To the design office,

We are a provincial plant protection service. Our county stations spray small and terraced fields that tractors can't enter, and one operator works alone out of a van. We want a six-rotor, battery-powered crop-spraying drone that packs small. We will tender for 150 a year at a middling price. Stations keep their machines for years, so they must be able to replace damaged pieces one at a time with hand tools.

It has to lift 10 kg of liquid. Our heaviest is a fertiliser at 1.3 kg a litre. It should spray at least 2 litres a minute at 3 bar. We need 12 minutes in the air, drawing no more than 2,900 W in hover. Ready to fly with an empty tank, the target mass is 12.55 kg.

It must run on two of our stock packs in series, 44.4 V in all. Each pack is 22.2 V and 16 Ah, measures 74 x 180 x 65 mm and weighs 1.93 kg. Our filling gear and spare caps use the S60 x 6 can thread.

Some terraces leave only 2.4 m between obstacles for take-off. Packed, it must stand by itself in a van bay 1.0 m wide, 0.6 m deep and 1.2 m high. The operator must get it ready to fly, and change packs, without tools. It comes down on soil at up to 1 m/s with its tank empty. Everything gets wet with spray and fertiliser.

We understand that you are a machining and sheet-metal shop that assembles its own products. You have no carbon laminate, and this volume won't pay for large injection moulds.

Regards,
Procurement, Plant Protection Service

## Design

**What the brief turns into**

1. **Loads.** The machine comes to about 14.45 kg dry: hub 5.87, six arms 4.72, packs 3.86. With 10 kg of liquid it takes off at 24.4 kg, so each rotor carries 24.4 × 9.81 / 6 = 40 N in hover. I estimate full thrust at 74 N a rotor, still to be tested. The liquid fills 10 / 1.3 = 7.7 litres.

2. **Energy.** Two packs hold 44.4 × 16 = 710 Wh. Twelve minutes at 2,900 W take 580 Wh, or 82%.

**Rotors that fit the terrace and the packs**

3. **26-inch propellers on a 1,400 mm circle.** Neighbouring axes are 700 mm apart, which leaves 40 mm between the 660 mm discs. Ideal hover power is 6 × 40^1.5 / √(2 × 1.2 × 0.342) = 1,680 W, so propellers, motors and controllers together must be 58% efficient to stay at 2,900 W. With 22-inch propellers the same efficiency would need 2,900 × 26/22 = 3,430 W. 28-inch ones (711 mm) would overlap on this circle. Longer arms would cure that, but they add mass and folded height, and the energy already suffices.

4. **Direct drive.** A bought 110 rpm/V outrunner gives 0.087 N m an ampere. In hover each motor gets 2,900 / 6 = 483 W. At an estimated 3,200 rpm (335 rad/s) and 90% efficiency that is 1.3 N m, against 1.4 rated, so its heating has to be tested. Full throttle takes 33 A, or 2.9 N m. That is just over its 2.8 N m peak, so the controllers are set to limit the current to 2.8 / 0.087 = 32 A, and even that is for seconds only.

**Folding into the van bay**

5. **Arms fold down.** An arm reaches 865 mm from its pivot to the blade tip. Arms that swing sideways on upright pins would have to lie at that length beside the hub, in the bay's width and depth, and thrust would bend each hinge across its pin. Folded down, the arms use the bay's height, and in flight thrust pushes them onto their stops.

6. **The arms are the stand.** Four arms fold to 91° and stand on 160 mm cross bars. The bars sit 890 mm from the pivot, beyond the blade tips, so the blades hang about 35 mm clear of the floor. The two side arms fold to 78.5° and rest on the skids.

**A hinge that thrust closes**

7. **Pin below the tube.** The 6 mm pin lies 22 mm under the tube's axis, between two 6 mm cheeks. A collar 78 mm out bears up under the cheeks' horns. Full thrust gives 74 × 0.535 = 40 N m and the latch adds 16 (decision 8), so the horns take 56 / 0.075 = 750 N, about 14 MPa on two faces of 6 x 4.5 mm.

8. **Toggle latch, not a locking pin.** A pin needs clearance to go in by hand, and the arm would rattle by that much. The latch draws the collar onto the horns with 330 N, 49 mm above the pivot: 16 N m against the arm's weight of 4 N m. A 13 g landing (decision 12) asks 13 × 4 / 0.049 = 1,060 N of a latch that holds 1,600 N. The arm's whip can up to double that, so the peak must be worked out, and a stronger latch chosen if it is too high. A spring catch keeps the lever down.

9. **Friction slows a loose arm.** Disc springs press two fibre washers with 1,300 N. At a friction of 0.3 and a mean radius of 5.3 mm they drag with 1,300 × 2 × 0.3 × 0.0053 = 4.1 N m, about the arm's weight.

10. **Arm tube.** Bought carbon tube, 25 mm with a 1 mm wall. At the collar's two dowel holes the section modulus is about 364 mm³, and 74 N at 457 mm with the latch's 330 N at 27 mm gives 117 MPa. The holes' edges see about three times that, so the supplier must state the drilled tube's strength before release. Dowels and a root screw keep the rotor's axis square to the hinge.

**Hub and landing gear**

11. **Two plates 55 mm apart.** They turn each arm's 40 N m into a push and pull of about 730 N. Without carbon laminate they are 6061 sheet, 1.9 mm above and 2.28 mm below, with lightening windows.

12. **Two bent hoops with skids.** The 16 x 2 mm legs splay 11° to a 466 mm track. A leg's section modulus is 275 mm³ and its lever to the clamp is 148 mm, so it yields (240 MPa) at about 450 N. Four legs then brake 14.4 kg at 13 g. The hoops are clamped to the hub, because a screw hole there would cost about a third of the tube's strength.

**Liquid, power and signals**

13. **Tank on the centre line.** Its load stays under the hub's centre as it empties. Four hangers carry it, and stays take them on to the upper plate. The filler stands at the rear rim, where a spout reaches it between the arms. Both necks are S60 x 6.

14. **Spray line.** The bought pump gives 2.5 L/min at 3 bar, and two nozzles pass 2.4. They sit 915 mm out on the side arms. Split clips carry the hose and grip the nozzle seats. One screw closes each clip on the tube, since bonded clips and seats couldn't be changed singly. Free hose loops under the hub pay out as the arms rise.

15. **Packs under a hinged dome.** A quarter-turn catch opens it, and the packs are held by straps. A board laid out for 200 A feeds six controllers. The main rail has no fuse, since one that opened would stop all six rotors. A pull-out arming plug is the hard isolator. Motor leads run inside the tubes and end in crimped contacts, which pass the 10 mm lead bush one by one and snap into their plug at the hub. With a 12 mm plug soldered on, a motor couldn't be changed alone.

**How each family is made**

- Cheeks, sleeves, collars, clamps and tees: milled 6061, since plain outlines with drilled holes suit this shop at 150 sets.
- Hub and motor plates: laser-cut. The battery tray and pump bracket are cut and bent from 5052.
- Hoops: bent over a mandrel at 65 mm radius. Skids and feet: sawn tube, with each foot's bar welded to its stem.
- Pins: turned 303 stainless. Spacers and stays: sawn bar, faced and tapped.
- Tank: rotomoulded HDPE. Dome: vacuum-formed ASA. Both avoid a large injection mould.
- Hose clips: milled from 8 mm PA6 sheet. A mould would need a side core for the screw's hole, while a plain outline with one drilled hole suits this shop.
- Bought: motors, propellers, arm tubes, latches, pump, nozzles, necks, outlet with strainer, controllers and avionics.

**Order of assembly**

1. Thread each hinge onto its pin, then dowel and screw it to the lower plate with the spacers.
2. Fit the board, then hoops and skids.
3. Fit hangers and stays, then the tank, then the cradle with the pump on it.
4. Build the arms with motor and foot, push them into their sleeves, then fit root screws, disc springs and collars.
5. Fit controllers and avionics, snap the motor leads into their plugs, then fit the upper plate with its latches.
6. Screw down the main leads through the plate's 170 mm opening, then fit tray, packs and dome.
7. Fit the propellers, and the arming plug last.

**Service**

- An arm comes off once its motor plug is pulled (and its hose, on a side arm), its collar and root screw are out and its pinch screw is loose. The pinch screw is reached through a hole in the cheek.
- A quarter-turn cock shuts the tank while the strainer is cleaned.

**Check against the brief**

- 10 kg of liquid: to be tested. Held to 32 A, six rotors give an estimated 430 N against 239 N of weight, and the tank takes 7.7 litres only when it is full to the filler.
- 2 L/min at 3 bar: met on ratings with water, 2.4. The heaviest fertiliser passes 2.4 / √1.3 = 2.1 before hose and valve losses, so that is to be tested; a shortfall needs larger nozzles.
- 12 minutes at 2,900 W: to be tested. The packs keep 18% of their charge if the drive reaches the 58% of decision 3.
- 12.55 kg dry: missed, at about 14.4 kg. The aluminium hub plates and stout hoops and latches are the main causes. I see no cheap way to save 1.9 kg, so the buyer must say whether 14.4 kg will do.
- Stock packs and S60 x 6 thread: met.
- 2.4 m in flight: met in size, 2.14 m over the feet. That leaves 0.13 m a side, and keeping to it in wind is to be tested; if it drifts further, it needs finer positioning.
- Van bay: met, about 0.88 x 0.48 x 1.09 m.
- Unfolding and pack change without tools: met for the packs, missed for unfolding, which isn't safe yet: one operator has to hold up the hub while the last arms are raised, which is to be tested. It could fall on a foot, so a folding stand must carry the skids while arms are raised, latched or folded down; the van needs room for it. Whether the stand clears the swinging feet, and whether one person can lift the opened machine off it, must still be tried.
- Landing at 1 m/s: to be tested. The machine brings 7.2 J and I estimate that the legs store about 4 J before they yield, so soil must take the rest. Hard ground may bend them, and so may touching down on one skid, whose legs store half as much. Legs with more spring travel must be worked out before release.
- Repair piece by piece with hand tools: met. Bolted pieces come off singly, hose clips and nozzle seats are clamped with screws, and a motor's contacts are released from their plug with a pin. Welded or soldered sets (a foot, the tank with its necks, the board with its sockets, the panel sockets with their leads) are each changed whole.
- Wet service: anodised, painted or bare aluminium, stainless screws and plastic liquid parts; to be tested. The hub's sides are open and only the speed controllers are sealed, so board, plugs and avionics first need coating or covers, and the carbon tubes insulation from their aluminium clamps.
- Middling price: not costed; quotes and shop times are needed before the tender.

There are three more weak spots. Folded, the machine is 1.09 m tall on a base about 310 mm wide, so it must be strapped in the van. One strap would stop it tipping only one way, so four straps and four eyes come with each machine. The straps run from the hoops' upper bends to the bay's corners, where the eyes are fixed to its frame about 0.8 m up. Braking at 1 g pulls with 14.4 × 9.81 = 141 N. Across the bay's depth two straps take it at 60°, with 141 / (2 × cos 60°) = 141 N each, and straps and eyes hold 1,000 N. Landed, the pump hangs only about 29 mm off the ground, so it needs a guard against stones. And a short on the main rail relies on the packs' own protection. This must be proved with both packs in series; failing that, the main lead needs a fuse that holds at full throttle. The model lacks the folding stand, the van's straps and eyes, the pump's guard, legs with more spring travel, the protection against wet, and a main fuse.

design.py (build123d, millimetres) builds the pieces and their assembly, and ends with product, the parts list, where each made piece names the folder of its shop programs. Its other words: bodies: what moves as one, the first standing still; joins: how the copies of a body hold; joints: a tree, each at 0 in the pose drawn; stops: copies that meet at the end of a range; springs: their two ends; cables: drawn only; order: each copy with the way it comes from, and how far; show: about six seconds of the product at work; carries: the load of its use; yearly: how many are made in a year; spec: the ratings, loads, sizes and flows of such a product; drives: what moves each axis; tools: tool points with their payload; balances: it walks, flies, swims or balances. Part 1 of 3:

FILE: design.py
"""Six-rotor crop sprayer with fold-down arms, standing folded on its arm tips."""
import functools
from math import asin, atan2, cos, degrees, hypot, radians, sin, sqrt, tan

from build123d import *


# ---- Arms: x runs along the tube from the pivot, z toward the rotor
ARMS = range(0, 360, 60)
SIDE_ARMS = (0, 180)
UPRIGHT_ARMS = [a for a in ARMS if a not in SIDE_ARMS]
FOLD = {a: 78.5 if a in SIDE_ARMS else 91 for a in ARMS}
TURNS = {a: -1 if a % 120 else 1 for a in ARMS}  # 1: anticlockwise from above
PARKED = {240: -3, 300: 1}
WHEELBASE = 1400
PIVOT_R, PIVOT_D, LEAD_IN, TUBE_RISE = 165, 6, 0.4, 22
TUBE_D, TUBE_WALL, TUBE_START, TUBE_END = 25, 1, -7.5, 834
COLLAR_AT, MOTOR_AT, NOZZLE_AT = 78, WHEELBASE / 2 - PIVOT_R, 750
STEM_AT, FOOT_SCREW_AT, FOOT_AT = 794, 816, 890
STEM_D, STEM_WALL, BAR_D, BAR_WALL, BAR_LENGTH = 28, 1.4, 22, 1, 160
TAPE_W, TAPE_AT, TIP_TAPE_AT = 15, 461, 748
CLEAR = {3: 3.4, 4: 4.5, 5: 5.5}
CORE = {3: 2.5, 4: 3.3}
DOWEL_D, DOWEL_SEAT_D, DOWEL_HOLE_D, DOWEL_TIP = 3, 2.97, 3.1, 11  # pressed into clamp or cheek, and a slip fit in tube or plate

# ---- Hub
LOWER_T, UPPER_T, PLATE_T, STACK, PIVOT_UP = 2.28, 1.9, 2.5, 55, 15.5
PIVOT_Z = FOOT_AT * sin(radians(FOLD[60])) - TUBE_RISE * cos(radians(FOLD[60])) + BAR_D / 2
DECK = PIVOT_Z - PIVOT_UP  # top of the lower plate
BELLY, CEILING = DECK - LOWER_T, DECK + STACK
TOP = CEILING + UPPER_T
UPPER_R, TONGUE_R, TONGUE_W, NOSE_R, NOSE_W = 170, 232, 56, 218, 64
OPENING_D = 170  # the main leads are unscrewed, and the board lifts out, through the opening
# lightening windows: diameter, distance from the centre, angles
UPPER_WINDOWS = [(50, 118, (0, 180, 240, 270, 300)), (28, 125, (22, 158, 202, 338))]
LOWER_WINDOWS = [(54, 0, (0,)), (36, 60, [22.5 + 45 * k for k in range(8)]), (26, 97, (15, 75, 105, 195, 255)), (34, 128, (0, 180)), (44, 128, (90, 270))]
CLINCH_D = 4.2  # the shank of a self-clinching M3 nut or standoff
LOWER_R, EAR_R, NOTCH_W = 185, 213, 30
HEEL_W, HEEL_DROP, HEEL_END = 29, 15.5, 19  # the root sleeve's heel, whose flat stops the folded arm in the notch
NOTCH_R = PIVOT_R + (TUBE_RISE - HEEL_DROP) / sin(radians(FOLD[60])) + (PIVOT_Z - BELLY) / tan(radians(FOLD[60]))
POST_D, STAY_D, SPACER_AT = 6, 10, (145, 24)
THREAD_DEPTH, CHIP_ROOM = {3: 8.5, 4: 11.5}, 3

# ---- Hinge: the cheek's sizes are measured from the pivot
CHEEK_T, CHEEK_GAP = 6, 36
CHEEK_Y = (CHEEK_GAP + CHEEK_T) / 2
CHEEK_TOP, SHOULDER = STACK - PIVOT_UP, 8
HORN = TUBE_RISE + SHOULDER
CHEEK_OUTLINE = [(20, CHEEK_TOP), (2, 10), (-9, 5), (-9, -PIVOT_UP), (45, -PIVOT_UP), (67, 20), (63, HORN), (80, HORN), (80, 38), (68, 38), (63, CHEEK_TOP)]
CHEEK_HOLE_D, CHEEK_HOLE_PITCH = 5.5, 9.5
CHEEK_ROWS = [(36, 32, 2), (22, 23, 5), (17, 14, 5), (12, 5, 5), (21.5, -4, 2)]  # first hole and count
TOP_SCREWS, BOTTOM_SCREWS, CHEEK_DOWEL_AT, CHEEK_DOWEL_IN = (29, 53), (15, 38), 26.5, 6
KEY_HOLE = (5.8, -8.4)  # a key reaches the pinch screw of the folded arm through it
WASHER_D, WASHER_T, NUT_WASHER_T = 15, 1.5, 1.6
DISC_D, DISC_BORE, DISC_T, DISC_CONE = 15, 6.2, 0.7, 0.1  # free, the cone is 0.4 high; the nested pair presses with 1300 N
SLEEVE_W, SLEEVE_X, SLEEVE_TOP, SLEEVE_LUG = CHEEK_GAP - 2 * WASHER_T, (-9, 13), 15.5, 7.5
SLIT, PINCH_AT, PINCH_SEAT, ROOT_SCREW_AT = 1.5, (9, -17), 12, 6
FORK_W, DISCS_H = CHEEK_GAP + 2 * CHEEK_T, 2 * DISC_T + DISC_CONE
PIN_D, PIN_GRIP, PIN_THREAD, PIN_HEAD_D, PIN_HEAD_H, PIN_FLATS = 5.97, FORK_W + DISCS_H + NUT_WASHER_T / 2, 9, 10, 3, 8
CLAMP_T, CLAMP_W, CLAMP_GAP, CLAMP_RING, CLAMP_Y, SADDLE_H = 10, 41, 0.5, 16.5, 16.5, 17
COLLAR_W, HOOK_W, HOOK_TOP, HOOK_Z, HOOK_GROOVE = 48, 18, 32.5, 27, 4.4

# ---- Toggle latch: x outward from the lever's pin, z from the upper plate
LATCH_R, LEVER_PIN_H, LEVER_PIN_D, LEVER_R, LEVER_OPEN = 222, 9, 4, 4.7, 120
LOOP_PIN, TRUNNION_D, LOOP_LENGTH, LOOP_WIRE, LOOP_W = (-9, PIVOT_Z + TUBE_RISE + HOOK_Z - TOP), 6, 33, 4, 26
LATCH_SCREWS, LATCH_BASE_T, LATCH_BOSS_H = (-17.5, -32.5), 2.5, 8
SAFETY_X, SAFETY_T, SAFETY_W, SAFETY_BARB, SAFETY_OPEN = -24.5, 0.3, 6, 0.8, 6  # the spring catch that keeps the lever down
LOOP_BACK = degrees(asin((LEVER_PIN_H + LEVER_R + LOOP_WIRE / 2 - LOOP_PIN[1]) / LOOP_LENGTH))
LOOP_EDGE = (TONGUE_R - LATCH_R - LOOP_PIN[0], LOOP_PIN[1])
LOOP_SWING = 180 - LOOP_BACK + degrees(atan2(LOOP_EDGE[1], LOOP_EDGE[0]) - asin(LOOP_WIRE / 2 / hypot(*LOOP_EDGE)))
# Each leg of the loop pulls through three disc springs, 1.8 high when free and flat at 1.2
TRUNNION_T, LOOP_SPRING_D, LOOP_SPRING_L, LOOP_TRAVEL, LOOP_NUT_H = 5.2, 8, 1.65, 0.45, 2.2
# Shut, the loop lies 1.4 below the lever's pin and draws the collar onto the horns with 330 N, 460 N at dead centre. Its nuts take up tolerance and wear
LATCH_DRAW = 0.2
HOOK_ROOT = LATCH_R + LOOP_PIN[0] + LOOP_LENGTH - LOOP_WIRE / 2 - PIVOT_R - COLLAR_AT + LATCH_DRAW

# ---- Motor: z from the top of its plate
MOUNT_T, MOUNT_SPAN, MOUNT_R, MOUNT_HOLE_D, LEAD_R, LEAD_HOLE_D = 2.66, 53, 25, 16, 26, 12
MOUNTS = (MOTOR_AT - MOUNT_SPAN, MOTOR_AT + MOUNT_SPAN)
MOTOR_D, MOTOR_SCREW_R = 72, 16
BASE_FOOT_R, BASE_R, BASE_T, BASE_WINDOW_D, BASE_WINDOWS = 22, 35, 8.5, 12, 8
SHAFT_D, BOSS_TOP = 8, 34
STATOR_BORE, STATOR_D, STATOR_Z, STATOR_H, COIL_END = 25, 62, 16, 15, 4
RING_Z, RING_H, RING_BORE, SPIGOT_H, AIR_GAP = 12, 22, 68.5, 3, 0.4
BELL_ROOF, BELL_CONE_TOP, BELL_CONE_R, PROP_SEAT, PROP_HUB_D = 43, 46, 22, 52, 30
BELL_VENT_D, BELL_VENT_R, BELL_VENTS = 9, 27, 6
PILOT_D, PROP_HUB_H, PROP_SCREW_R, PROP_WASHER_T = 10, 10, 10, 1.9
# radius, chord, leading edge, thickness, blade angle
BLADE = [(8, 22, 11, 8, 0), (31, 17, 8.5, 8, 14), (54, 21, 9, 7, 28), (77, 36, 10, 6, 27), (100, 50, 11, 5.5, 22), (123, 56, 12, 5, 18), (146, 57, 12, 4.7, 15), (169, 56, 12, 4.4, 13),
         (192, 53, 11.5, 4.1, 11.5), (215, 50, 11, 3.8, 10), (238, 46, 10, 3.4, 9), (261, 41, 9, 3, 8), (284, 35, 7.5, 2.6, 7), (307, 26, 4.5, 2.1, 6.5), (330, 10, -2, 1.2, 6)]

# ---- Spray line on the side arms
HOSE_D, SUCTION_D, HOSE_DROP = 8, 10, 21
CLIP_W, CLIP_WALL, CLIP_EYE_D, CLIP_FOOT = 8, 2.4, 12, 30
CLIP_TOP, CLIP_GRIP, CLIP_EAR, CLIP_SCREW_AT, CLIP_SLITS = -4.5, 20, 23.5, 19, (-9.75, -18.25)  # the ears that the clip's screw draws together
REST_AT = 410  # this clip lies on the skid
CLIPS_AT, SEAT_CLIPS_AT = (160, REST_AT, 606), (NOZZLE_AT - 22, NOZZLE_AT + 22)
SEAT_X, SEAT_MOUTH, NOZZLE_DROP = (-38, 36), 14, 38

# ---- Landing gear
LEG_D, LEG_WALL, LEG_BEND_R, LEG_SPLAY, HOOP_Y, HOOP_DROP = 16, 2, 65, 11, 100, 11
SKID_D, SKID_WALL, SKID_LENGTH, SKID_CAP_WALL = 12, 1, 450, 2.5
REST_RISE = TUBE_RISE - CLIP_FOOT - SKID_D / 2
SKID_X = PIVOT_R + REST_AT * cos(radians(FOLD[0])) + REST_RISE * sin(radians(FOLD[0]))
SKID_Z = PIVOT_Z - REST_AT * sin(radians(FOLD[0])) + REST_RISE * cos(radians(FOLD[0]))
HOOP_Z = BELLY - HOOP_DROP
TEE_W, TEE_TOP, TEE_BOTTOM, TEE_FLOOR, TEE_BOLT, TEE_PINCH, TEE_SLIT = 20, 33, -3, 13, 26, 9.5, 19  # its jaws end above the skid's underside
LEG_TANGENT = LEG_BEND_R * tan(radians(90 - LEG_SPLAY) / 2)
HOOP_HALF = SKID_X - (HOOP_Z - SKID_Z) * tan(radians(LEG_SPLAY)) - LEG_TANGENT
LEG_STRAIGHT = (HOOP_Z - SKID_Z) / cos(radians(LEG_SPLAY)) - LEG_TANGENT - TEE_FLOOR
HOOP_CLAMP_X, HOOP_CLAMP_W, HOOP_CLAMP_Y = 80, 30, 11.5  # clamped, since a hole here would take a third of the tube's strength

# ---- Tank: z from its flat top
HANGER_L, TANK_R, TANK_WALL, TANK_BELT, TANK_CROWN = 82, 171, 3, -16, 6
TANK_Z = BELLY - HANGER_L
NECK_D, NECK_PITCH, NECK_L, NECK_BORE, NECK_FLANGE, MOUTH_D = 60, 6, 22, 49, (66, 3), 50  # S60 x 6, the buttress neck of DIN 61 cans
TANK_BOTTOM, FILLER_Y = -123, 130  # the filler stands at the rear rim, where a spout reaches it between the arms
# corners of the half section from the crown to the outlet, each with its radius (negative if hollow)
TANK_CORNERS = [(30, TANK_CROWN, 300), (90, 0, -60), (TANK_R, 0, 7), (TANK_R, -68, 80), (106, -114, 140), (38, TANK_BOTTOM, 40)]
HOLLOW_R, HOLLOW_DEPTH, HOLLOW_EDGE = 40, 5, 6  # behind each upright arm, which clears the tank by 6
HANGER_R, HANGER_ANGLES, HANGER_D, HANGER_PIN_D, STUD_L = 133, (40, 140, 220, 320), 12, 8, 20
LEDGE, POCKET_W, POCKET_EDGE = 26, 40, 6
GASKET_T, GASKET_SQUEEZED = 3, 2.4
CAP_D, CAP_H, CAP_FLOOR, VENT_D = 70, 23, 2.5, 1.5
FLUTES, FLUTE_D, FLUTE_DEPTH, CAP_BAND = 16, 6, 1, 6
OUTLET_FLANGE, OUTLET_SPIGOT = 3, 30
OUTLET_Z = TANK_Z + TANK_BOTTOM - NECK_L - GASKET_SQUEEZED - OUTLET_FLANGE - CAP_FLOOR

# ---- Pump and its bracket
PUMP_AT, PUMP_FOOT, PORT_AT, PORT_X = (-14, -12, 543), 26, (-33, -9), 48
PUMP_SCREWS = [(x, y) for x in (-20, 20) for y in (56, 74)]
BUSH_D, BUSH_T, BUSH_HOLE_D = 12, 2, 7
BRACKET_T, BRACKET_BEND, BRACKET_W, BRACKET_FLANGE, BRACKET_LEG, BRACKET_BASE, BRACKET_EDGE = 2.66, 2.7, 18, 110, 87, 50, 8
BRACKET_Z = PUMP_AT[2] + PUMP_FOOT + BUSH_T
STRAINER_DROP, STRAINER_END, FITTING_L = 34, 76, 22
COCK_DROP, COCK_D, COCK_L, COCK_BORE, COCK_RING = 14, 14, 22, 8, (17, 2)
SPLITTER_UP, SPLITTER_PITCH, SPLITTER_OFF, TIE_UP, LEAD_TIE_UP, HOSE_TIE_UP = 88, 14, 15, 118, 208, 265

# ---- Dome and antenna
DOME_R, DOME_H, DOME_WALL, DOME_GAP = 164, 145, 1.6, 0.4
LUG_ANGLES, LUG_W, LUG_SCREW_Y, LUG_SCREW_Z = (-30, 150), 30, 10, 15  # at the catch and at the hinge
CATCH_R, CATCH_D, CATCH_STEM, CATCH_BODY, FORK_T, FORK_REACH = 146, 14, 4, 8, 4, 5
HINGE_R, HINGE_UP, HINGE_T, KNUCKLE_D, HINGE_END, HINGE_SCREW, DOME_OPEN = 169, 3, 1.2, 5, 190, (183, 9), 90
ANTENNA_Y, ANTENNA_POSTS, ANTENNA_PLATE_D, ANTENNA_LEAD_AT, ANTENNA_LEAD_D, MAST_TIE_UP = -197, 28, 63, (-19, 0), 8, 12
ANTENNA_CABLE_D, LEAD_SLOT = 3.5, 4.5  # the lead goes into both plates from the side, with its plug on

# ---- Packs, board and avionics
PACK, PACK_GAP, PAD_T = (74, 180, 65), 2, 3
TRAY_POSTS, TRAY_POST_L, STANDOFF_H, STRAP_Y, STRAP_W, STRAP_T = (166, 140), 10, 8, 42, 20, 1.5
TRAY_W, TRAY_T, TRAY_BEND, TRAY_LIP, TRAY_EAR, TRAY_WINDOW = 2 * PACK[0] + PACK_GAP, 1.9, 2, 14, (16, 20), (50, 130)
TRAY_Z = CEILING + TRAY_POST_L
PACK_Z = TRAY_Z + TRAY_T + PAD_T
SOCKETS, SOCKET_BODY, SOCKET_SCREW, SOCKET_PITCH, SOCKET_TAIL = [(-31, 117), (31, 117), (0, 194)], (38, 18), 25, 19, 16  # QS10
BOARD_D, BOARD_T, BOARD_POSTS, PLUG_R, MAIN_PADS, MAIN_LUGS = 150, 2, 56, 63, (101, 121), (57, 80)
TERMINAL, TERMINAL_PINS, TERMINAL_PITCH, TERMINAL_HOLE_D = (13, 13, 10), 5, 2.54, 1.5
RING_LUG_T, RING_LUG_L, MAIN_D = 1.5, 20, 8
CONTACT_D, CONTACT_BORE, CONTACT_T, CONTACT_CONE = 12, 6.1, 1.2, 0.45  # contact washer NF E 25-511 Z6; free, the cone is 0.65 high
BOARD_Z = DECK + STANDOFF_H
XT60, XT30 = (16, 8, 14, 7.2, 4.5), (10, 5, 10, 5, 2.7)  # a socket's width, depth, height, pitch and holes
ESC, ESC_R, ESC_TURN, PHASE_PLUG, PHASE_AT = (26, 60, 24), 168, 22.5, (12, 12, 7, 12), -19
MODULE_PORT, MODULE_PORT_Y = (9, 4.5, 4), 12
BRANCH_ANGLES = (60, 172)
SHELF, SHELF_POST_H, CONTROLLER, PORT_PITCH = (68, 82), 26, (46, 74, 16), 5.5
SHELF_Z = BOARD_Z + BOARD_T + SHELF_POST_H
MODULE_R = 97
MODULES = {"Converter": (45, (26, 44, 14)), "Power module": (165, (26, 40, 12)), "Receiver": (225, (24, 40, 12)), "Data radio": (285, (24, 44, 10)), "Pump controller": (345, (22, 40, 10))}
LAMP_R, LAMP_ANGLE = 174, 102
SLING_AT, SLING_W = (23, -156), 18

LOW = (Align.CENTER, Align.CENTER, Align.MIN)
HIGH = (Align.CENTER, Align.CENTER, Align.MAX)
SIDES = (-1, 1)


def polar(r, angle):
    return r * cos(radians(angle)), r * sin(radians(angle))


def round_hub(points):
    """Points given for the right-hand arm, repeated for all six."""
    return [polar(hypot(x, y), a + degrees(atan2(y, x))) for a in ARMS for x, y in points]


def corners(w, h, at=(0, 0)):
    return [(at[0] + i * w / 2, at[1] + j * h / 2) for i in SIDES for j in SIDES]


def half_section(points):
    """The section (r, z) of a round piece."""
    with BuildSketch(Plane.XZ) as section:
        with BuildLine():
            Polyline(*points, close=True)
        make_face()
    return section.sketch


def tapped(d):
    """A blind tapped hole that enters at z = 0 and ends in the drill's point."""
    core, depth = CORE[d] / 2, THREAD_DEPTH[d]
    with BuildPart() as hole:
        revolve(half_section([(0, 0), (d / 2, 0), (d / 2, -depth), (core, -depth), (core, -depth - CHIP_ROOM), (0, -depth - CHIP_ROOM - 0.6 * core)]), Axis.Z)
    return hole.part


def dowel_seat(depth):
    """A blind reamed hole that enters at z = 0 and ends in the drill's point."""
    r = DOWEL_SEAT_D / 2
    with BuildPart() as hole:
        revolve(half_section([(0, 1), (r, 1), (r, -depth - 1), (0, -depth - 1 - 0.6 * r)]), Axis.Z)
    return hole.part


def windows(rows):
    with BuildSketch() as holes:
        for d, r, angles in rows:
            with Locations(*[polar(r, a) for a in angles]):
                Circle(d / 2)
    return holes.sketch


def lead_slot():
    """The hole for the antenna's lead, open to the left."""
    with BuildSketch() as slot:
        with Locations(ANTENNA_LEAD_AT):
            Circle(ANTENNA_LEAD_D / 2)
            Rectangle(NOSE_W / 4, LEAD_SLOT, align=(Align.MAX, Align.CENTER))
    return slot.sketch


SPACERS = round_hub([(SPACER_AT[0], s * SPACER_AT[1]) for s in SIDES])
UPPER_CHEEK_SCREWS = round_hub([(PIVOT_R + x, s * CHEEK_Y) for x in TOP_SCREWS for s in SIDES])
LOWER_CHEEK_SCREWS = round_hub([(PIVOT_R + x, s * CHEEK_Y) for x in BOTTOM_SCREWS for s in SIDES])
LATCH_HOLES = round_hub([(LATCH_R + x, 0) for x in LATCH_SCREWS])
MAST = corners(ANTENNA_POSTS, ANTENNA_POSTS, (0, ANTENNA_Y))
CHEEK_DOWELS = round_hub([(PIVOT_R + CHEEK_DOWEL_AT, s * CHEEK_Y) for s in SIDES])
CATCH_AT = polar(CATCH_R, LUG_ANGLES[0])
HINGE_HOLES = [polar(hypot(*HINGE_SCREW), LUG_ANGLES[1] + s * degrees(atan2(HINGE_SCREW[1], HINGE_SCREW[0]))) for s in SIDES]
SOCKET_SCREWS = [(x + s * SOCKET_SCREW, y) for x, y in SOCKETS for s in SIDES]
HANGERS = [polar(HANGER_R, a) for a in HANGER_ANGLES]
HOOP_CLAMPS = corners(2 * HOOP_CLAMP_X, 2 * HOOP_Y)
HOOP_BOLTS = [(x, y + s * HOOP_CLAMP_Y) for x, y in HOOP_CLAMPS for s in SIDES]
BOARD_HOLES = corners(BOARD_POSTS, BOARD_POSTS)
MOTOR_SCREWS = [polar(MOTOR_SCREW_R, a) for a in range(45, 360, 90)]
CHEEK_HOLES = [(x + k * CHEEK_HOLE_PITCH, y) for x, y, count in CHEEK_ROWS for k in range(count)] + [KEY_HOLE]


# ================================================================ Hub

def make_upper_plate():
    with BuildPart() as plate:
        with BuildSketch() as outline:
            Circle(UPPER_R)
            with PolarLocations(TONGUE_R / 2, len(ARMS)):
                RectangleRounded(TONGUE_R, TONGUE_W, 5)
            RectangleRounded(NOSE_W, 2 * NOSE_R, 8)
            with PolarLocations(HINGE_END / 2 + 1, 1, LUG_ANGLES[1]):
                RectangleRounded(HINGE_END + 2, LUG_W + 4, 4)
            fillet([v for v in outline.vertices() if abs(hypot(v.X, v.Y) - UPPER_R) < 0.01], 12)
            Circle(OPENING_D / 2, mode=Mode.SUBTRACT)
            add(windows(UPPER_WINDOWS), mode=Mode.SUBTRACT)
            with Locations(*SOCKETS):
                RectangleRounded(SOCKET_BODY[0] + 0.6, SOCKET_BODY[1] + 0.6, 2.3, mode=Mode.SUBTRACT)
            with Locations((0, ANTENNA_Y)):
                add(lead_slot(), mode=Mode.SUBTRACT)
            with Locations(*SPACERS, *UPPER_CHEEK_SCREWS, *MAST, *SOCKET_SCREWS):
                Circle(CLEAR[3] / 2, mode=Mode.SUBTRACT)
            with Locations(*LATCH_HOLES, *HANGERS):
                Circle(CLEAR[4] / 2, mode=Mode.SUBTRACT)
            with Locations(*corners(*TRAY_POSTS), *HINGE_HOLES):
                Circle(CLINCH_D / 2, mode=Mode.SUBTRACT)
            with Locations(CATCH_AT):
                Circle(CATCH_D / 2, mode=Mode.SUBTRACT)
        extrude(amount=UPPER_T)
    return plate.part


def make_lower_plate():
    with BuildPart() as plate:
        with BuildSketch() as outline:
            Circle(LOWER_R)
            with PolarLocations(EAR_R / 2, len(ARMS)):
                RectangleRounded(EAR_R, TONGUE_W, 4)
            fillet([v for v in outline.vertices() if abs(hypot(v.X, v.Y) - LOWER_R) < 0.01], 12)
            with PolarLocations(NOTCH_R + 30, len(ARMS)):
                RectangleRounded(60, NOTCH_W, 3, mode=Mode.SUBTRACT)
            with Locations(*SPACERS, *LOWER_CHEEK_SCREWS, *BOARD_HOLES, *HOOP_BOLTS, SLING_AT):
                Circle(CLEAR[3] / 2, mode=Mode.SUBTRACT)
            with Locations(*HANGERS):
                Circle(CLEAR[4] / 2, mode=Mode.SUBTRACT)
            with Locations(*CHEEK_DOWELS):
                Circle(DOWEL_HOLE_D / 2, mode=Mode.SUBTRACT)
            add(windows(LOWER_WINDOWS), mode=Mode.SUBTRACT)
        extrude(amount=LOWER_T)
    return plate.part


def make_post(length, d=POST_D, screw=3):
    with BuildPart() as post:
        Cylinder(d / 2, length, align=LOW)
        chamfer(post.edges().filter_by(GeomType.CIRCLE), 0.3)
        with Locations(Pos(0, 0, length), Rot(180, 0, 0)):
            add(tapped(screw), mode=Mode.SUBTRACT)
    return post.part


def make_stay():
    # Carries a hanger on to the upper plate, so that the tank's side load bends neither plate
    return make_post(STACK, STAY_D, 4)


def make_spacer():
    return make_post(STACK)


def make_shelf_post():
    return make_post(SHELF_POST_H)


def make_cheek():
    with BuildPart() as cheek:
        with BuildSketch() as outline:
            with BuildLine():
                Polyline(*CHEEK_OUTLINE, close=True)
            make_face()
            fillet(outline.vertices(), 2.5)
            with Locations(*CHEEK_HOLES):
                Circle(CHEEK_HOLE_D / 2, mode=Mode.SUBTRACT)
            Circle(PIVOT_D / 2, mode=Mode.SUBTRACT)
        extrude(amount=CHEEK_T / 2, both=True)
        chamfer([edge for edge in cheek.edges().filter_by(GeomType.CIRCLE) if edge.radius == PIVOT_D / 2], LEAD_IN)
        with Locations(Pos(CHEEK_DOWEL_AT, -PIVOT_UP) * Rot(90, 0, 0)):
            add(dowel_seat(CHEEK_DOWEL_IN), mode=Mode.SUBTRACT)
        with Locations(*[Pos(x, CHEEK_TOP) * Rot(-90, 0, 0) for x in TOP_SCREWS], *[Pos(x, -PIVOT_UP) * Rot(90, 0, 0) for x in BOTTOM_SCREWS]):
            add(tapped(3), mode=Mode.SUBTRACT)
    return cheek.part


PIN_LAND, PIN_RELIEF = 0.8, (3.8, 1.5)
PIN_OUTSIDE = [(2, -PIN_GRIP - PIN_THREAD), (2.5, 0.5 - PIN_GRIP - PIN_THREAD), (2.5, -PIN_GRIP), (PIN_D / 2, 0.5 - PIN_GRIP), (PIN_D / 2, 0), (PIN_HEAD_D / 2, 0)]


def make_pivot_pin():
    with BuildPart() as pin:
        revolve(half_section([(0, -PIN_GRIP - PIN_THREAD), *PIN_OUTSIDE, (PIN_HEAD_D / 2, PIN_HEAD_H - 0.4), (PIN_HEAD_D / 2 - 0.4, PIN_HEAD_H), (0, PIN_HEAD_H)]), Axis.Z)
        with Locations((0, 0, -PIN_GRIP - PIN_RELIEF[1])):
            add(make_sleeve(PIN_RELIEF[0], 1, PIN_RELIEF[1]), mode=Mode.SUBTRACT)
        with Locations(*[(0, s * (PIN_FLATS + 4) / 2, PIN_LAND) for s in SIDES]):
            Box(PIN_HEAD_D, 4, PIN_HEAD_H, align=LOW, mode=Mode.SUBTRACT)
    return pin.part


def make_friction_washer():
    return make_sleeve(DISC_BORE, (WASHER_D - DISC_BORE) / 2, WASHER_T)


def make_disc_spring(d=DISC_D, bore=DISC_BORE, t=DISC_T, cone=DISC_CONE):
    with BuildPart() as disc:
        revolve(half_section([(d / 2, 0), (d / 2, t), (bore / 2, t + cone), (bore / 2, cone)]), Axis.Z)
    return disc.part


def make_latch_base():
    with BuildPart() as base:
        with Locations((-14, 0)):
            Box(46, 17, LATCH_BASE_T, align=LOW)
        with BuildSketch(Plane.XZ):
            with Locations((0, LEVER_PIN_H)):
                Circle(4)
            Rectangle(8, LEVER_PIN_H, align=(Align.CENTER, Align.MIN))
        extrude(amount=7, both=True)
        with Locations((0, 0, LATCH_BASE_T)):
            Box(9, 10, 12, align=LOW, mode=Mode.SUBTRACT)
        with Locations((0, 0, LEVER_PIN_H)):
            Cylinder(LEVER_PIN_D / 2, 17.6, rotation=(90, 0, 0))
        with BuildSketch(Plane.XZ):  # the lever's stop
            with Locations((7.3, 0)):
                Rectangle(3.4, 12, align=(Align.CENTER, Align.MIN))
            with Locations(Pos(0, LEVER_PIN_H) * Rot(0, 0, -LEVER_OPEN)):
                Rectangle(30, 2 * LEVER_R, mode=Mode.SUBTRACT)
        extrude(amount=5, both=True)
        with Locations(*[(x, 0) for x in LATCH_SCREWS]):
            Cylinder(4, LATCH_BOSS_H, align=LOW)
            Hole(4 / 2)
    return base.part


LEVER_TOP = LEVER_PIN_H + LEVER_R
SAFETY_TOP = LEVER_TOP + 4


def make_latch_catch():
    """A spring leaf that rises through the lever; its barb snaps over the lever's back, and a thumb pushes it off."""
    x, under = SAFETY_X, LEVER_TOP + 0.1
    with BuildPart() as catch:
        with BuildSketch(Plane.XZ):
            with BuildLine():
                Polyline((x + 2.5, LATCH_BASE_T), (x + 2.5, LATCH_BASE_T + SAFETY_T), (x, LATCH_BASE_T + SAFETY_T), (x, under), (x + SAFETY_BARB, under), (x + SAFETY_BARB, under + SAFETY_T),
                         (x, under + 2.5), (x, SAFETY_TOP), (x - SAFETY_T, SAFETY_TOP), (x - SAFETY_T, LATCH_BASE_T), close=True)
            make_face()
        extrude(amount=SAFETY_W / 2, both=True)
    return catch.part


def make_latch_lever():
    top = LEVER_TOP
    with BuildPart() as lever:
        with BuildSketch(Plane.XZ):
            with BuildLine():
                Polyline((0, top), (-43, top), (-48, top + 4.5), (-49, top + 3.5), (-43, top - 3), (-35, LATCH_BASE_T), (-24, LATCH_BASE_T), (0, top - 2 * LEVER_R), close=True)
            make_face()
            with Locations((0, LEVER_PIN_H), LOOP_PIN):
                Circle(LEVER_R)
            with Locations((0, LEVER_PIN_H)):
                Circle(LEVER_PIN_D / 2 + 0.025, mode=Mode.SUBTRACT)
            with Locations(LOOP_PIN):
                Circle(TRUNNION_D / 2 + 0.025, mode=Mode.SUBTRACT)
        extrude(amount=8.7, both=True)
        with Locations((-15, 0, top - 1.5)):
            Box(50, 14.4, 20, align=HIGH, mode=Mode.SUBTRACT)
        with Locations((1, 0, 0)):
            Box(10, 14.4, 20, align=LOW, mode=Mode.SUBTRACT)
        with Locations((SAFETY_X + 0.2, 0, top)):
            Box(6, SAFETY_W + 1, 4, align=(Align.MAX, Align.CENTER, Align.CENTER), mode=Mode.SUBTRACT)
    return lever.part


def make_latch_loop():
    """An M4 U-bolt with a nut before the trunnion and one behind the springs on each leg."""
    y, back = LOOP_W / 2, -TRUNNION_T / 2 - LOOP_SPRING_L - LOOP_NUT_H
    with BuildPart() as loop:
        with BuildLine():
            FilletPolyline((back - 0.5, y), (LOOP_LENGTH, y), (LOOP_LENGTH, -y), (back - 0.5, -y), radius=LOOP_WIRE)
        with BuildSketch(Plane.YZ.offset(back - 0.5)):
            with Locations((y, 0)):
                Circle(LOOP_WIRE / 2)
        sweep()
        with BuildSketch(Plane.YZ.offset(back), Plane.YZ.offset(TRUNNION_T / 2)):
            with GridLocations(LOOP_W, 1, 2, 1):
                RegularPolygon(7 / 2, 6, major_radius=False)
        extrude(amount=LOOP_NUT_H)
    return loop.part


def make_latch_trunnion():
    with BuildPart() as trunnion:
        Cylinder(TRUNNION_D / 2, LOOP_W - LOOP_SPRING_D, rotation=(90, 0, 0))
        with GridLocations(1, LOOP_W, 1, 2):
            Box(TRUNNION_T, LOOP_SPRING_D + 0.2, 7.4)
            Cylinder(LOOP_WIRE / 2 + 0.04, TRUNNION_T, rotation=(0, 90, 0), mode=Mode.SUBTRACT)
    return trunnion.part


def make_latch_spring():
    return make_sleeve(4.2, (LOOP_SPRING_D - 4.2) / 2, LOOP_SPRING_L)


def dome_section(wall):
    """An ellipse, entered where its side already leans by the draft."""
    a, b = DOME_R + 0.2 - wall, DOME_H + 7 - wall
    with BuildSketch(Plane.XZ) as section:
        with Locations((0, -7)):
            Ellipse(a, b)
        Rectangle(DOME_R + 10, DOME_H + 10, align=(Align.MIN, Align.MIN), mode=Mode.INTERSECT)
    return section.sketch


LUG_SCREW_X = sqrt((DOME_R + 0.2) ** 2 * (1 - ((LUG_SCREW_Z + 7) / (DOME_H + 7)) ** 2) - LUG_SCREW_Y ** 2)
LUG_SCREWS = [Rot(0, 0, s * degrees(atan2(LUG_SCREW_Y, LUG_SCREW_X))) * Pos(hypot(LUG_SCREW_X, LUG_SCREW_Y), 0, LUG_SCREW_Z) * Rot(0, 81, 0) for s in SIDES]


def make_dome():
    with BuildPart() as dome:
        revolve(dome_section(0), Axis.Z)
        revolve(dome_section(DOME_WALL), Axis.Z, mode=Mode.SUBTRACT)
        split(bisect_by=Plane.XY.offset(DOME_GAP))
        with Locations(*[Rot(0, 0, a) * at for a in LUG_ANGLES for at in LUG_SCREWS]):
            Cylinder(CLEAR[3] / 2, 10, mode=Mode.SUBTRACT)
    return dome.part


def make_dome_lug():
    # Takes the dome's screws; the catch turns over the fork in its foot
    with BuildPart() as lug:
        with Locations((CATCH_R - FORK_REACH, 0)):
            Box(25, LUG_W, FORK_T, align=(Align.MIN, Align.CENTER, Align.MIN))
        with Locations((CATCH_R + 8, 0)):
            Box(12, LUG_W, LUG_SCREW_Z + 6, align=(Align.MIN, Align.CENTER, Align.MIN))
        revolve(dome_section(DOME_WALL + 0.05), Axis.Z, mode=Mode.INTERSECT)
        with Locations(*LUG_SCREWS):
            Cylinder(4 / 2, 24, mode=Mode.SUBTRACT)
        with Locations((CATCH_R + 7, 0)):
            Box(20, CATCH_STEM + 1, FORK_T, align=(Align.MAX, Align.CENTER, Align.MIN), mode=Mode.SUBTRACT)
    return lug.part


def make_catch_body():
    # A self-clinching bush with the catch's spring and detent in it; z = 0 is the top of the plate
    r, bore = CATCH_D / 2 + 0.02, CATCH_STEM / 2 + 0.05
    with BuildPart() as body:
        revolve(half_section([(bore, 0), (r, 0), (r, -UPPER_T), (r + 2, -UPPER_T), (r + 2, -3.5), (5, -4), (5, -CATCH_BODY), (bore, -CATCH_BODY)]), Axis.Z)
    return body.part


def make_dome_catch():
    # The wing hangs under the upper plate, where finger and thumb reach it from the rim
    with BuildPart() as catch:
        with Locations((0, 0, FORK_T)):
            Cylinder(CATCH_STEM / 2, FORK_T + CATCH_BODY + 1, align=HIGH)
            Box(CATCH_STEM, CATCH_D - 2, 3, align=LOW)
        with Locations((0, 0, -CATCH_BODY - 0.05)):
            Box(CATCH_STEM, 22, 11, align=HIGH)
    return catch.part


KNUCKLE = Pos(HINGE_R, 0, HINGE_UP) * Rot(90, 0, 0)


def make_hinge_flap():
    # Bent to the dome's curve
    with BuildPart() as flap:
        revolve(dome_section(-HINGE_T), Axis.Z)
        with Locations((DOME_R, 0, HINGE_UP)):
            Box(20, LUG_W, LUG_SCREW_Z + 6 - HINGE_UP, align=LOW, mode=Mode.INTERSECT)
            Box(HINGE_R - DOME_R, LUG_W / 2 - 0.2, HINGE_T, align=(Align.MIN, Align.CENTER, Align.MIN))
        revolve(dome_section(0), Axis.Z, mode=Mode.SUBTRACT)
        with Locations(KNUCKLE):
            Cylinder(KNUCKLE_D / 2, LUG_W / 2 - 0.2)
            Hole(KNUCKLE_D / 2 - HINGE_T + 0.05)
        with Locations(*LUG_SCREWS):
            Cylinder(CLEAR[3] / 2, 10, mode=Mode.SUBTRACT)
    return flap.part


def make_dome_hinge():
    # The fixed leaf, with the lug on which the open dome rests
    with BuildPart() as leaf:
        with Locations((HINGE_R, 0)):
            Box(HINGE_END - HINGE_R, LUG_W, HINGE_T, align=(Align.MIN, Align.CENTER, Align.MIN))
        with Locations(KNUCKLE):
            Cylinder(KNUCKLE_D / 2, LUG_W)
            Box(KNUCKLE_D + 1, 2 * HINGE_UP, LUG_W / 2, mode=Mode.SUBTRACT)
            Cylinder(KNUCKLE_D / 2 - HINGE_T, LUG_W)
        with Locations((HINGE_R + 8, 0)):
            Box(HINGE_T, 6, HINGE_UP + 5, align=LOW)
        add(make_hinge_flap().rotate(Axis(KNUCKLE.position, (0, 1, 0)), DOME_OPEN), mode=Mode.SUBTRACT)
        with Locations(*[(HINGE_SCREW[0], s * HINGE_SCREW[1]) for s in SIDES]):
            Hole(CLEAR[3] / 2)
    return leaf.part


def make_antenna_plate():
    with BuildPart() as plate:
        with BuildSketch():
            Circle(ANTENNA_PLATE_D / 2)
            with Locations(*corners(ANTENNA_POSTS, ANTENNA_POSTS)):
                Circle(CLEAR[3] / 2, mode=Mode.SUBTRACT)
            add(lead_slot(), mode=Mode.SUBTRACT)
        extrude(amount=PLATE_T)
    return plate.part


def make_antenna():
    with BuildPart() as antenna:
        revolve(half_section([(0, 0), (13, 0), (13, 4), (28, 4), (30, 6), (30, 17), (26, 22), (0, 23)]), Axis.Z)
    return antenna.part


def tray_floor():
    """The tray's flat part, with an ear for each screw beside the packs."""
    with BuildSketch() as floor:
        Rectangle(TRAY_W, PACK[1])
        with GridLocations(1, TRAY_POSTS[1], 1, 2):
            RectangleRounded(TRAY_POSTS[0] + TRAY_EAR[0], TRAY_EAR[1], 5)
        fillet([v for v in floor.vertices() if abs(v.X) == TRAY_W / 2 and abs(v.Y) < PACK[1] / 2], 2)
        with GridLocations(PACK[0] + PACK_GAP, 1, 2, 1):
            RectangleRounded(*TRAY_WINDOW, 12, mode=Mode.SUBTRACT)
        with Locations(*corners(*TRAY_POSTS)):
            Circle(CLEAR[3] / 2, mode=Mode.SUBTRACT)
    return floor.sketch


def make_battery_tray():
    # A lip at each end stops the packs
    t, end = TRAY_T, PACK[1] / 2
    with BuildPart() as tray:
        with BuildSketch(Plane.YZ):
            with BuildLine():
                FilletPolyline((end - 1, t / 2), (end + TRAY_BEND + t / 2, t / 2), (end + TRAY_BEND + t / 2, TRAY_LIP), radius=TRAY_BEND + t / 2)
            trace(line_width=t)
        extrude(amount=TRAY_W / 2, both=True)
        mirror(about=Plane.XZ)
        extrude(tray_floor(), t)
    return tray.part


def make_battery_pad():
    with BuildPart() as pad:
        with BuildSketch():
            RectangleRounded(TRAY_W - 2, PACK[1] - 1, 4)
        extrude(amount=PAD_T)
    return pad.part


def make_shelf():
    with BuildPart() as shelf:
        with BuildSketch():
            RectangleRounded(*SHELF, 10)
            with Locations(*BOARD_HOLES):
                Circle(CLEAR[3] / 2, mode=Mode.SUBTRACT)
        extrude(amount=PLATE_T)
    return shelf.part


def make_controller_pad():
    with BuildPart() as pad:
        with BuildSketch():
            RectangleRounded(CONTROLLER[0] - 2, CONTROLLER[1] - 2, 4)
        extrude(amount=PAD_T)
    return pad.part


def make_board():
    with BuildPart() as board:
        with BuildSketch():
            Circle(BOARD_D / 2)
            with Locations(*BOARD_HOLES):
                Circle(3.2 / 2, mode=Mode.SUBTRACT)
            with Locations(*[polar(PLUG_R, a) for a in MAIN_PADS]), GridLocations(TERMINAL_PITCH, TERMINAL_PITCH, TERMINAL_PINS, TERMINAL_PINS):
                Circle(TERMINAL_HOLE_D / 2, mode=Mode.SUBTRACT)
            for (*_, pitch, d), angles in ((XT60, [a + ESC_TURN for a in ARMS]), (XT30, BRANCH_ANGLES)):
                with Locations(*[Rot(0, 0, a) * Pos(PLUG_R, s * pitch / 2) for a in angles for s in SIDES]):
                    Circle(d / 2, mode=Mode.SUBTRACT)
        extrude(amount=BOARD_T)
    return board.part


def make_case(size, edge=2):
    """A bought module in its case or sleeve."""
    with BuildPart() as case:
        with BuildSketch():
            RectangleRounded(size[0], size[1], edge + 1)
        extrude(amount=size[2])
        fillet(case.edges().group_by(Axis.Z)[-1], edge)
    return case.part


def make_main_terminal():
    with BuildPart() as terminal:
        Box(*TERMINAL, align=LOW)
        with GridLocations(TERMINAL_PITCH, TERMINAL_PITCH, TERMINAL_PINS, TERMINAL_PINS):
            Cylinder(TERMINAL_HOLE_D / 2 + 0.02, BOARD_T + 1.5, align=HIGH)
        with Locations((0, 0, TERMINAL[2])):
            Hole(6 / 2, TERMINAL[2] - 0.5)
    return terminal.part


def make_main_lug():
    with BuildPart() as lug:
        with BuildSketch():
            Circle(6)
            Rectangle(10, MAIN_D, align=(Align.MIN, Align.CENTER))
            Circle(6.4 / 2, mode=Mode.SUBTRACT)
        extrude(amount=RING_LUG_T)
        with Locations(Plane.YZ.offset(RING_LUG_L)), Locations((0, MAIN_D / 2 + 0.5)):
            Cylinder(MAIN_D / 2 + 0.5, RING_LUG_L - 9, align=HIGH)
            Cylinder(MAIN_D / 2 - 0.5, RING_LUG_L - 12, align=HIGH, mode=Mode.SUBTRACT)
    return lug.part


def make_terminal_washer():
    # Keeps the lug pressed on its terminal as tin and copper settle
    return make_disc_spring(CONTACT_D, CONTACT_BORE, CONTACT_T, CONTACT_CONE)


def make_module(name):
    """A module with a keyed socket at each end of its lid; the pump's controller has a third in its side."""
    size = MODULES[name][1]
    with BuildPart() as module:
        add(make_case(size))
        places = [Pos(0, s * MODULE_PORT_Y, size[2]) for s in SIDES]
        if name == "Pump controller":
            places.append(Pos(size[0] / 2, 0, size[2] / 2) * Rot(0, 90, 90))
        for place in places:
            extrude(keyed(*MODULE_PORT[:2]).moved(place), -MODULE_PORT[2], mode=Mode.SUBTRACT)
    return module.part


PHASE_PORT = Pos(-ESC[0] / 2, PHASE_AT, ESC[2] / 2) * Rot(0, -90, 0)


def make_speed_controller():
    with BuildPart() as esc:
        add(make_case(ESC, 4))
        with Locations((0, -8, ESC[2])), GridLocations(4.5, 1, 4, 1):  # between the heat sink's fins
            Box(2.5, 30, 6, align=HIGH, mode=Mode.SUBTRACT)
        extrude(keyed(PHASE_PLUG[0] - 2, PHASE_PLUG[1] - 2).moved(PHASE_PORT), -PHASE_PLUG[2], mode=Mode.SUBTRACT)
    return esc.part


def make_flight_controller():
    with BuildPart() as controller:
        add(make_case(CONTROLLER, 1.5))
        with Locations((0, 0, CONTROLLER[2] / 2)), GridLocations(PORT_PITCH, CONTROLLER[1], 7, 2):  # keyed sockets
            Box(3.5, 6, 8, mode=Mode.SUBTRACT)
    return controller.part


def keyed(w, t):
    """The outline of an XT plug, with two corners cut off at the minus pole."""
    with BuildSketch() as outline:
        Rectangle(w, t)
        chamfer(outline.vertices().group_by(Axis.X)[-1], t / 4)
    return outline.sketch


def make_board_socket(w, t, h, pitch, hole):
    with BuildPart() as socket:
        extrude(keyed(w, t), h)
        with GridLocations(pitch, 1, 2, 1):
            Cylinder(hole / 2 - 0.15, BOARD_T + 1, align=HIGH)
        extrude(keyed(w - 2, t - 2).moved(Pos(0, 0, h)), -h / 2, mode=Mode.SUBTRACT)
    return socket.part


def make_plug(w, t, depth, grip):
    with BuildPart() as plug:
        extrude(keyed(w - 1.96, t - 1.96), -depth)
        extrude(keyed(w, t), grip)
    return plug.part


def make_arming_plug():
    # A copper link lies in the grip
    with BuildPart() as plug:
        add(make_plug(SOCKET_BODY[0] - 1, SOCKET_BODY[1] - 1, 10, 16))
        with Locations((0, 0, 16)):
            add(make_case((SOCKET_BODY[0] + 4, SOCKET_BODY[1], 10)))
    return plug.part


def make_panel_socket():
    w, t = SOCKET_BODY
    with BuildPart() as socket:
        with BuildSketch():
            SlotOverall(2 * SOCKET_SCREW + 10, t + 2)
        extrude(amount=-4)
        with BuildSketch(Plane.XY.offset(6)):
            RectangleRounded(w, t, 2)
        extrude(amount=-SOCKET_TAIL)
        extrude(keyed(w - 3, t - 3).moved(Pos(0, 0, 6)), -10, mode=Mode.SUBTRACT)
        with Locations((0, 0, 6 - SOCKET_TAIL)), GridLocations(SOCKET_PITCH, 1, 2, 1):  # sleeved solder cups
            Cylinder(MAIN_D / 2 + 1, MAIN_D + 4, align=HIGH)
        with Locations(*[(s * SOCKET_SCREW, 0) for s in SIDES]):
            Hole(3 / 2)
    return socket.part


def make_battery_strap():
    high = TRAY_T + PAD_T + PACK[2]
    with BuildPart() as strap:
        with BuildSketch(Plane.XZ):
            with Locations((0, high / 2)):
                RectangleRounded(TRAY_W + 2 * STRAP_T, high + 2 * STRAP_T, STRAP_T)
                Rectangle(TRAY_W, high, mode=Mode.SUBTRACT)
        extrude(amount=STRAP_W / 2, both=True)
    return strap.part


def make_transport_strap():
    """Screwed to the deck, it hangs over the rim with a twist."""
    out, t = -35, STRAP_T
    with BuildPart() as strap:
        with BuildSketch(Plane.YZ):
            with BuildLine():
                FilletPolyline((7, t / 2), (-14, t / 2), (-14, 28), (out, 28), (out, -20), radius=8)
            trace(line_width=t)
        extrude(amount=SLING_W / 2, both=True)
        for drop, drift, twist in ((20, 0, 0), (70, 2, 10), (120, 6, 40), (190, 12, 65)):
            with BuildSketch(Plane.XY.offset(-drop)):
                with Locations((drift, out)):
                    Rectangle(SLING_W, t, rotation=twist)
        loft()
        Cylinder(CLEAR[3] / 2, 2 * t, mode=Mode.SUBTRACT)
    return strap.part


# ================================================================ Arm

def make_arm_tube():
    # Stock carbon tube, which its supplier cuts and drills. The holes for root screw and dowels clock hinge, hook and motor to each other
    with BuildPart() as tube:
        with BuildSketch(Plane.YZ.offset(TUBE_START)):
            Circle(TUBE_D / 2)
            Circle(TUBE_D / 2 - TUBE_WALL, mode=Mode.SUBTRACT)
        extrude(amount=TUBE_END - TUBE_START)
        with Locations((MOTOR_AT - LEAD_R, 0)):
            Cylinder(LEAD_HOLE_D / 2, TUBE_D, align=LOW, mode=Mode.SUBTRACT)
        with Locations((FOOT_SCREW_AT, 0)):
            Cylinder(CLEAR[3] / 2, 2 * TUBE_D, rotation=(90, 0, 0), mode=Mode.SUBTRACT)
        with Locations(*[(x, 0) for x in (ROOT_SCREW_AT, COLLAR_AT, *MOUNTS)], Pos(COLLAR_AT, 0) * Rot(180, 0, 0)):
            Cylinder(DOWEL_HOLE_D / 2, TUBE_D, align=LOW, mode=Mode.SUBTRACT)
    return tube.part


def heel_outline():
    with BuildSketch(Plane.YZ.offset(SLEEVE_X[1])) as outline:
        with Locations((0, (SLEEVE_TOP - HEEL_DROP) / 2)):
            Rectangle(HEEL_W, SLEEVE_TOP + HEEL_DROP)
        fillet(outline.vertices().group_by(Axis.Y)[0], 3)
        fillet(outline.vertices().group_by(Axis.Y)[-1], 11)
    return outline.sketch


def make_root_sleeve():
    back, front = SLEEVE_X
    bottom = -TUBE_RISE - SLEEVE_LUG
    with BuildPart() as sleeve:
        with BuildSketch(Plane.YZ.offset(back)) as outline:
            with Locations((0, (SLEEVE_TOP + bottom) / 2)):
                Rectangle(SLEEVE_W, SLEEVE_TOP - bottom)
            fillet(outline.vertices().group_by(Axis.Y)[-1], 11)
            Circle(TUBE_D / 2 - TUBE_WALL, mode=Mode.SUBTRACT)
        extrude(amount=front - back)
        extrude(heel_outline(), HEEL_END - front)
        with Locations(Plane.YZ.offset(HEEL_END)):
            CounterSinkHole(TUBE_D / 2, TUBE_D / 2 + 0.5, HEEL_END - TUBE_START, 90)
        with Locations(*[Pos(0, s * SLEEVE_W / 2, -TUBE_RISE) * Rot(-90 * s, 0, 0) for s in SIDES]):
            CounterSinkHole(PIVOT_D / 2, PIVOT_D / 2 + LEAD_IN, SLEEVE_W / 2, 90)
        with Locations((ROOT_SCREW_AT, 0)):
            Cylinder(3 / 2, SLEEVE_TOP, align=LOW, mode=Mode.SUBTRACT)
        with Locations(Pos(PINCH_AT[0], -SLEEVE_W / 2, PINCH_AT[1]) * Rot(90, 0, 0)):
            CounterBoreHole(CLEAR[3] / 2, 3, SLEEVE_W / 2 - PINCH_SEAT, SLEEVE_W / 2)
        with Locations(Pos(PINCH_AT[0], SLIT / 2, PINCH_AT[1]) * Rot(90, 0, 0)):
            add(tapped(3), mode=Mode.SUBTRACT)
        Box(3 * HEEL_END, SLIT, -bottom, align=HIGH, mode=Mode.SUBTRACT)
    return sleeve.part


def make_grommet(hole, split=False):
    # Squeezed into its hole
    r = hole / 2 + 0.15
    with BuildPart() as grommet:
        revolve(half_section([(r - 2, -6), (r, -6), (r, 0), (r + 1.3, 0), (r + 1.3, 1.5), (r - 1, 1.5), (r - 2, 0.5)]), Axis.Z)
        if split:
            Box(hole, 0.2, 14, align=(Align.MAX, Align.CENTER, Align.CENTER), mode=Mode.SUBTRACT)
    return grommet.part


def make_lead_grommet():
    # Lines the holes in tube and motor plate, with its collar between the two
    with BuildPart() as grommet:
        with Locations((0, 0, SADDLE_H + MOUNT_T)):
            Cylinder(LEAD_HOLE_D / 2 + 0.15, 10, align=HIGH)
        with Locations((0, 0, TUBE_D / 2)):
            Cylinder(LEAD_HOLE_D / 2 + 1.5, SADDLE_H - TUBE_D / 2, align=LOW)
        Cylinder(LEAD_HOLE_D / 2 - 1, TUBE_D, align=LOW, mode=Mode.SUBTRACT)
    return grommet.part


def clamp_outline(width, hook):
    """A half ring with two ears, and the hook's post if it has one."""
    with BuildSketch(Plane.YZ) as outline:
        Circle(CLAMP_RING)
        Rectangle(width, 2 * SHOULDER)
        if hook:
            Rectangle(HOOK_W, HOOK_TOP, align=(Align.CENTER, Align.MIN))
        fillet([v for v in outline.vertices() if abs(hypot(v.X, v.Y) - CLAMP_RING) < 0.01 and v.Y > 1], 2.5)
        if hook:
            fillet(outline.vertices().group_by(Axis.Y)[-1], 1.5)
        with Locations((0, CLAMP_GAP)):
            Rectangle(2 * width, width, align=(Align.CENTER, Align.MAX), mode=Mode.SUBTRACT)
        Circle(TUBE_D / 2, mode=Mode.SUBTRACT)
    return outline.sketch


def make_hook_collar():
    with BuildPart() as collar:
        extrude(clamp_outline(COLLAR_W, True), CLAMP_T / 2, both=True)
        with Locations((HOOK_ROOT, 0, HOOK_Z)):
            Box(CLAMP_T, 2 * HOOK_W, HOOK_GROOVE, align=(Align.MIN, Align.CENTER, Align.CENTER), mode=Mode.SUBTRACT)
        with Locations(*[(0, s * CLAMP_Y) for s in SIDES]):
            Hole(3 / 2)
        with Locations(Pos(0, 0, TUBE_D / 2) * Rot(180, 0, 0)):
            add(dowel_seat(SADDLE_H - TUBE_D / 2), mode=Mode.SUBTRACT)
    return collar.part


def make_clamp_cap():
    with BuildPart() as cap:
        extrude(clamp_outline(CLAMP_W, False), CLAMP_T / 2, both=True)
        with Locations(*[(0, s * CLAMP_Y) for s in SIDES]):
            Hole(3 / 2)
    return cap.part

def make_saddle(bore=TUBE_D, width=CLAMP_W, height=SADDLE_H, screw_y=CLAMP_Y, hole=CLEAR[3], dowel=True):
    with BuildPart() as saddle:
        with BuildSketch(Plane.YZ) as outline:
            with Locations((0, CLAMP_GAP)):
                Rectangle(width, height - CLAMP_GAP, align=(Align.CENTER, Align.MIN))
            fillet(outline.vertices().group_by(Axis.Y)[-1], 1)
            Circle(bore / 2, mode=Mode.SUBTRACT)
        extrude(amount=CLAMP_T / 2, both=True)
        with Locations(*[(0, s * screw_y) for s in SIDES]):
            Hole(hole / 2)
        if dowel:
            Hole(DOWEL_SEAT_D / 2)
    return saddle.part


def make_motor_plate():
    with BuildPart() as plate:
        with BuildSketch() as outline:
            RectangleRounded(2 * MOUNT_SPAN + 14, CLAMP_W + 3, 5)
            Circle(MOUNT_R)
            fillet([v for v in outline.vertices() if abs(hypot(v.X, v.Y) - MOUNT_R) < 0.01], 12)
            Circle(MOUNT_HOLE_D / 2, mode=Mode.SUBTRACT)
            with GridLocations(2 * LEAD_R, 1, 2, 1):
                Circle(LEAD_HOLE_D / 2, mode=Mode.SUBTRACT)
            with Locations(*MOTOR_SCREWS):
                Circle(CLEAR[4] / 2, mode=Mode.SUBTRACT)
            with Locations(*corners(2 * MOUNT_SPAN, 2 * CLAMP_Y)):
                Circle(CLEAR[3] / 2, mode=Mode.SUBTRACT)
        extrude(amount=MOUNT_T)
    return plate.part


def make_sleeve(bore, wall, length):
    """A plain ring on z = 0."""
    with BuildPart() as ring:
        Cylinder(bore / 2 + wall, length, align=LOW)
        Hole(bore / 2)
    return ring.part


def make_foot_stem():
    with BuildPart() as stem:
        with BuildSketch(Plane.YZ):
            Circle(STEM_D / 2)
            Circle(STEM_D / 2 - STEM_WALL, mode=Mode.SUBTRACT)
        extrude(amount=FOOT_AT - STEM_AT)
        with Locations((FOOT_AT - STEM_AT, 0)):
            Cylinder(BAR_D / 2, 2 * STEM_D, mode=Mode.SUBTRACT)
        with Locations((FOOT_SCREW_AT - STEM_AT, 0)):
            Cylinder(CLEAR[3] / 2, 2 * STEM_D, mode=Mode.SUBTRACT)
    return stem.part


def make_tube(d, wall, length):
    with BuildPart() as tube:
        with BuildSketch(Plane.XZ):
            Circle(d / 2)
            Circle(d / 2 - wall, mode=Mode.SUBTRACT)
        extrude(amount=length / 2, both=True)
    return tube.part


def make_foot_bar():
    return make_tube(BAR_D, BAR_WALL, BAR_LENGTH)


def make_hose_clip():
    """Two split rings, milled from sheet; one screw closes them on the tube and on the nozzle's seat."""
    with BuildPart() as clip:
        with BuildSketch() as outline:
            Circle(TUBE_D / 2 + CLIP_WALL)
            with Locations((0, -HOSE_DROP)):
                Circle(CLIP_FOOT - HOSE_DROP)
            with Locations((0, CLIP_TOP)):
                Rectangle(CLIP_EAR, CLIP_GRIP, align=(Align.MIN, Align.MAX))
            fillet([v for v in outline.vertices() if v.Y < -1], 1)
            Circle(TUBE_D / 2, mode=Mode.SUBTRACT)
            with Locations((0, -HOSE_DROP)):
                Circle(CLIP_EYE_D / 2, mode=Mode.SUBTRACT)
            with Locations(*[(0, y) for y in CLIP_SLITS]):
                Rectangle(2 * CLIP_EAR, SLIT, align=(Align.MIN, Align.CENTER), mode=Mode.SUBTRACT)
        extrude(amount=CLIP_W / 2, both=True)
        with Locations((CLIP_SCREW_AT, CLIP_TOP - CLIP_GRIP / 2)):
            Cylinder(CLEAR[3] / 2, 2 * CLIP_GRIP, rotation=(90, 0, 0), mode=Mode.SUBTRACT)
    return clip.part


def make_nozzle_seat():
    start, end = SEAT_X
    drop = NOZZLE_DROP - HOSE_DROP
    with BuildPart() as seat:
        with BuildSketch(Plane.YZ.offset(start)):
            Circle(CLIP_EYE_D / 2)
        extrude(amount=end - start)
        chamfer(seat.edges().filter_by(GeomType.CIRCLE), 0.8)
        Cylinder(5, drop, align=HIGH)
        with Locations((0, 0, -drop)):
            Cylinder(7, 7, align=LOW)
        with Locations(Plane.YZ.offset(start), Plane.YZ.offset(end - SEAT_MOUTH)):
            Cylinder(HOSE_D / 2, SEAT_MOUTH, align=LOW, mode=Mode.SUBTRACT)
        with Locations(Plane.YZ.offset(start)):
            Cylinder(2.5, end - start, align=LOW, mode=Mode.SUBTRACT)
        Cylinder(2, drop, align=HIGH, mode=Mode.SUBTRACT)
        with Locations((0, 0, -drop)):
            Cylinder(8 / 2, 8, align=LOW, mode=Mode.SUBTRACT)
    return seat.part


def make_seat_plug():
    """Blanks the far mouth of the nozzle's seat."""
    with BuildPart() as plug:
        revolve(half_section([(0, 1 - SEAT_MOUTH), (HOSE_D / 2 - 0.5, 1 - SEAT_MOUTH), (HOSE_D / 2 + 0.02, 1.5 - SEAT_MOUTH), (HOSE_D / 2 + 0.02, 0), (5, 0), (5, 4), (0, 4)]), Axis.Z)
    return plug.part


def make_nozzle():
    with BuildPart() as nozzle:
        revolve(half_section([(2, 6), (4, 6), (4, 0), (7, 0), (8.5, -2), (8.5, -21), (6, -26), (0.6, -26), (0.6, -24), (2, -22)]), Axis.Z)
        with Locations((0, 0, -3)), PolarLocations(9, 12):
            Cylinder(1.1, 17, align=HIGH, mode=Mode.SUBTRACT)
    return nozzle.part


# ================================================================ Motor and propeller

RING_TOP = RING_Z + RING_H
SHAFT_TOP = PROP_SEAT + PROP_HUB_H - 0.5


def make_motor_base():
    # The motor's bearings and their preload spring lie in the boss
    bore = SHAFT_D / 2 + 0.03
    with BuildPart() as base:
        revolve(half_section([(bore, 0), (BASE_FOOT_R, 0), (BASE_R, BASE_T - 2), (BASE_R, BASE_T), (13.5, BASE_T), (13.5, STATOR_Z), (STATOR_BORE / 2, STATOR_Z), (STATOR_BORE / 2, BOSS_TOP), (bore, BOSS_TOP)]), Axis.Z)
        with PolarLocations(LEAD_R, BASE_WINDOWS):
            Cylinder(BASE_WINDOW_D / 2, BASE_T, align=LOW, mode=Mode.SUBTRACT)
        with Locations(*MOTOR_SCREWS):
            Cylinder(4 / 2, BASE_T, align=LOW, mode=Mode.SUBTRACT)
    return base.part
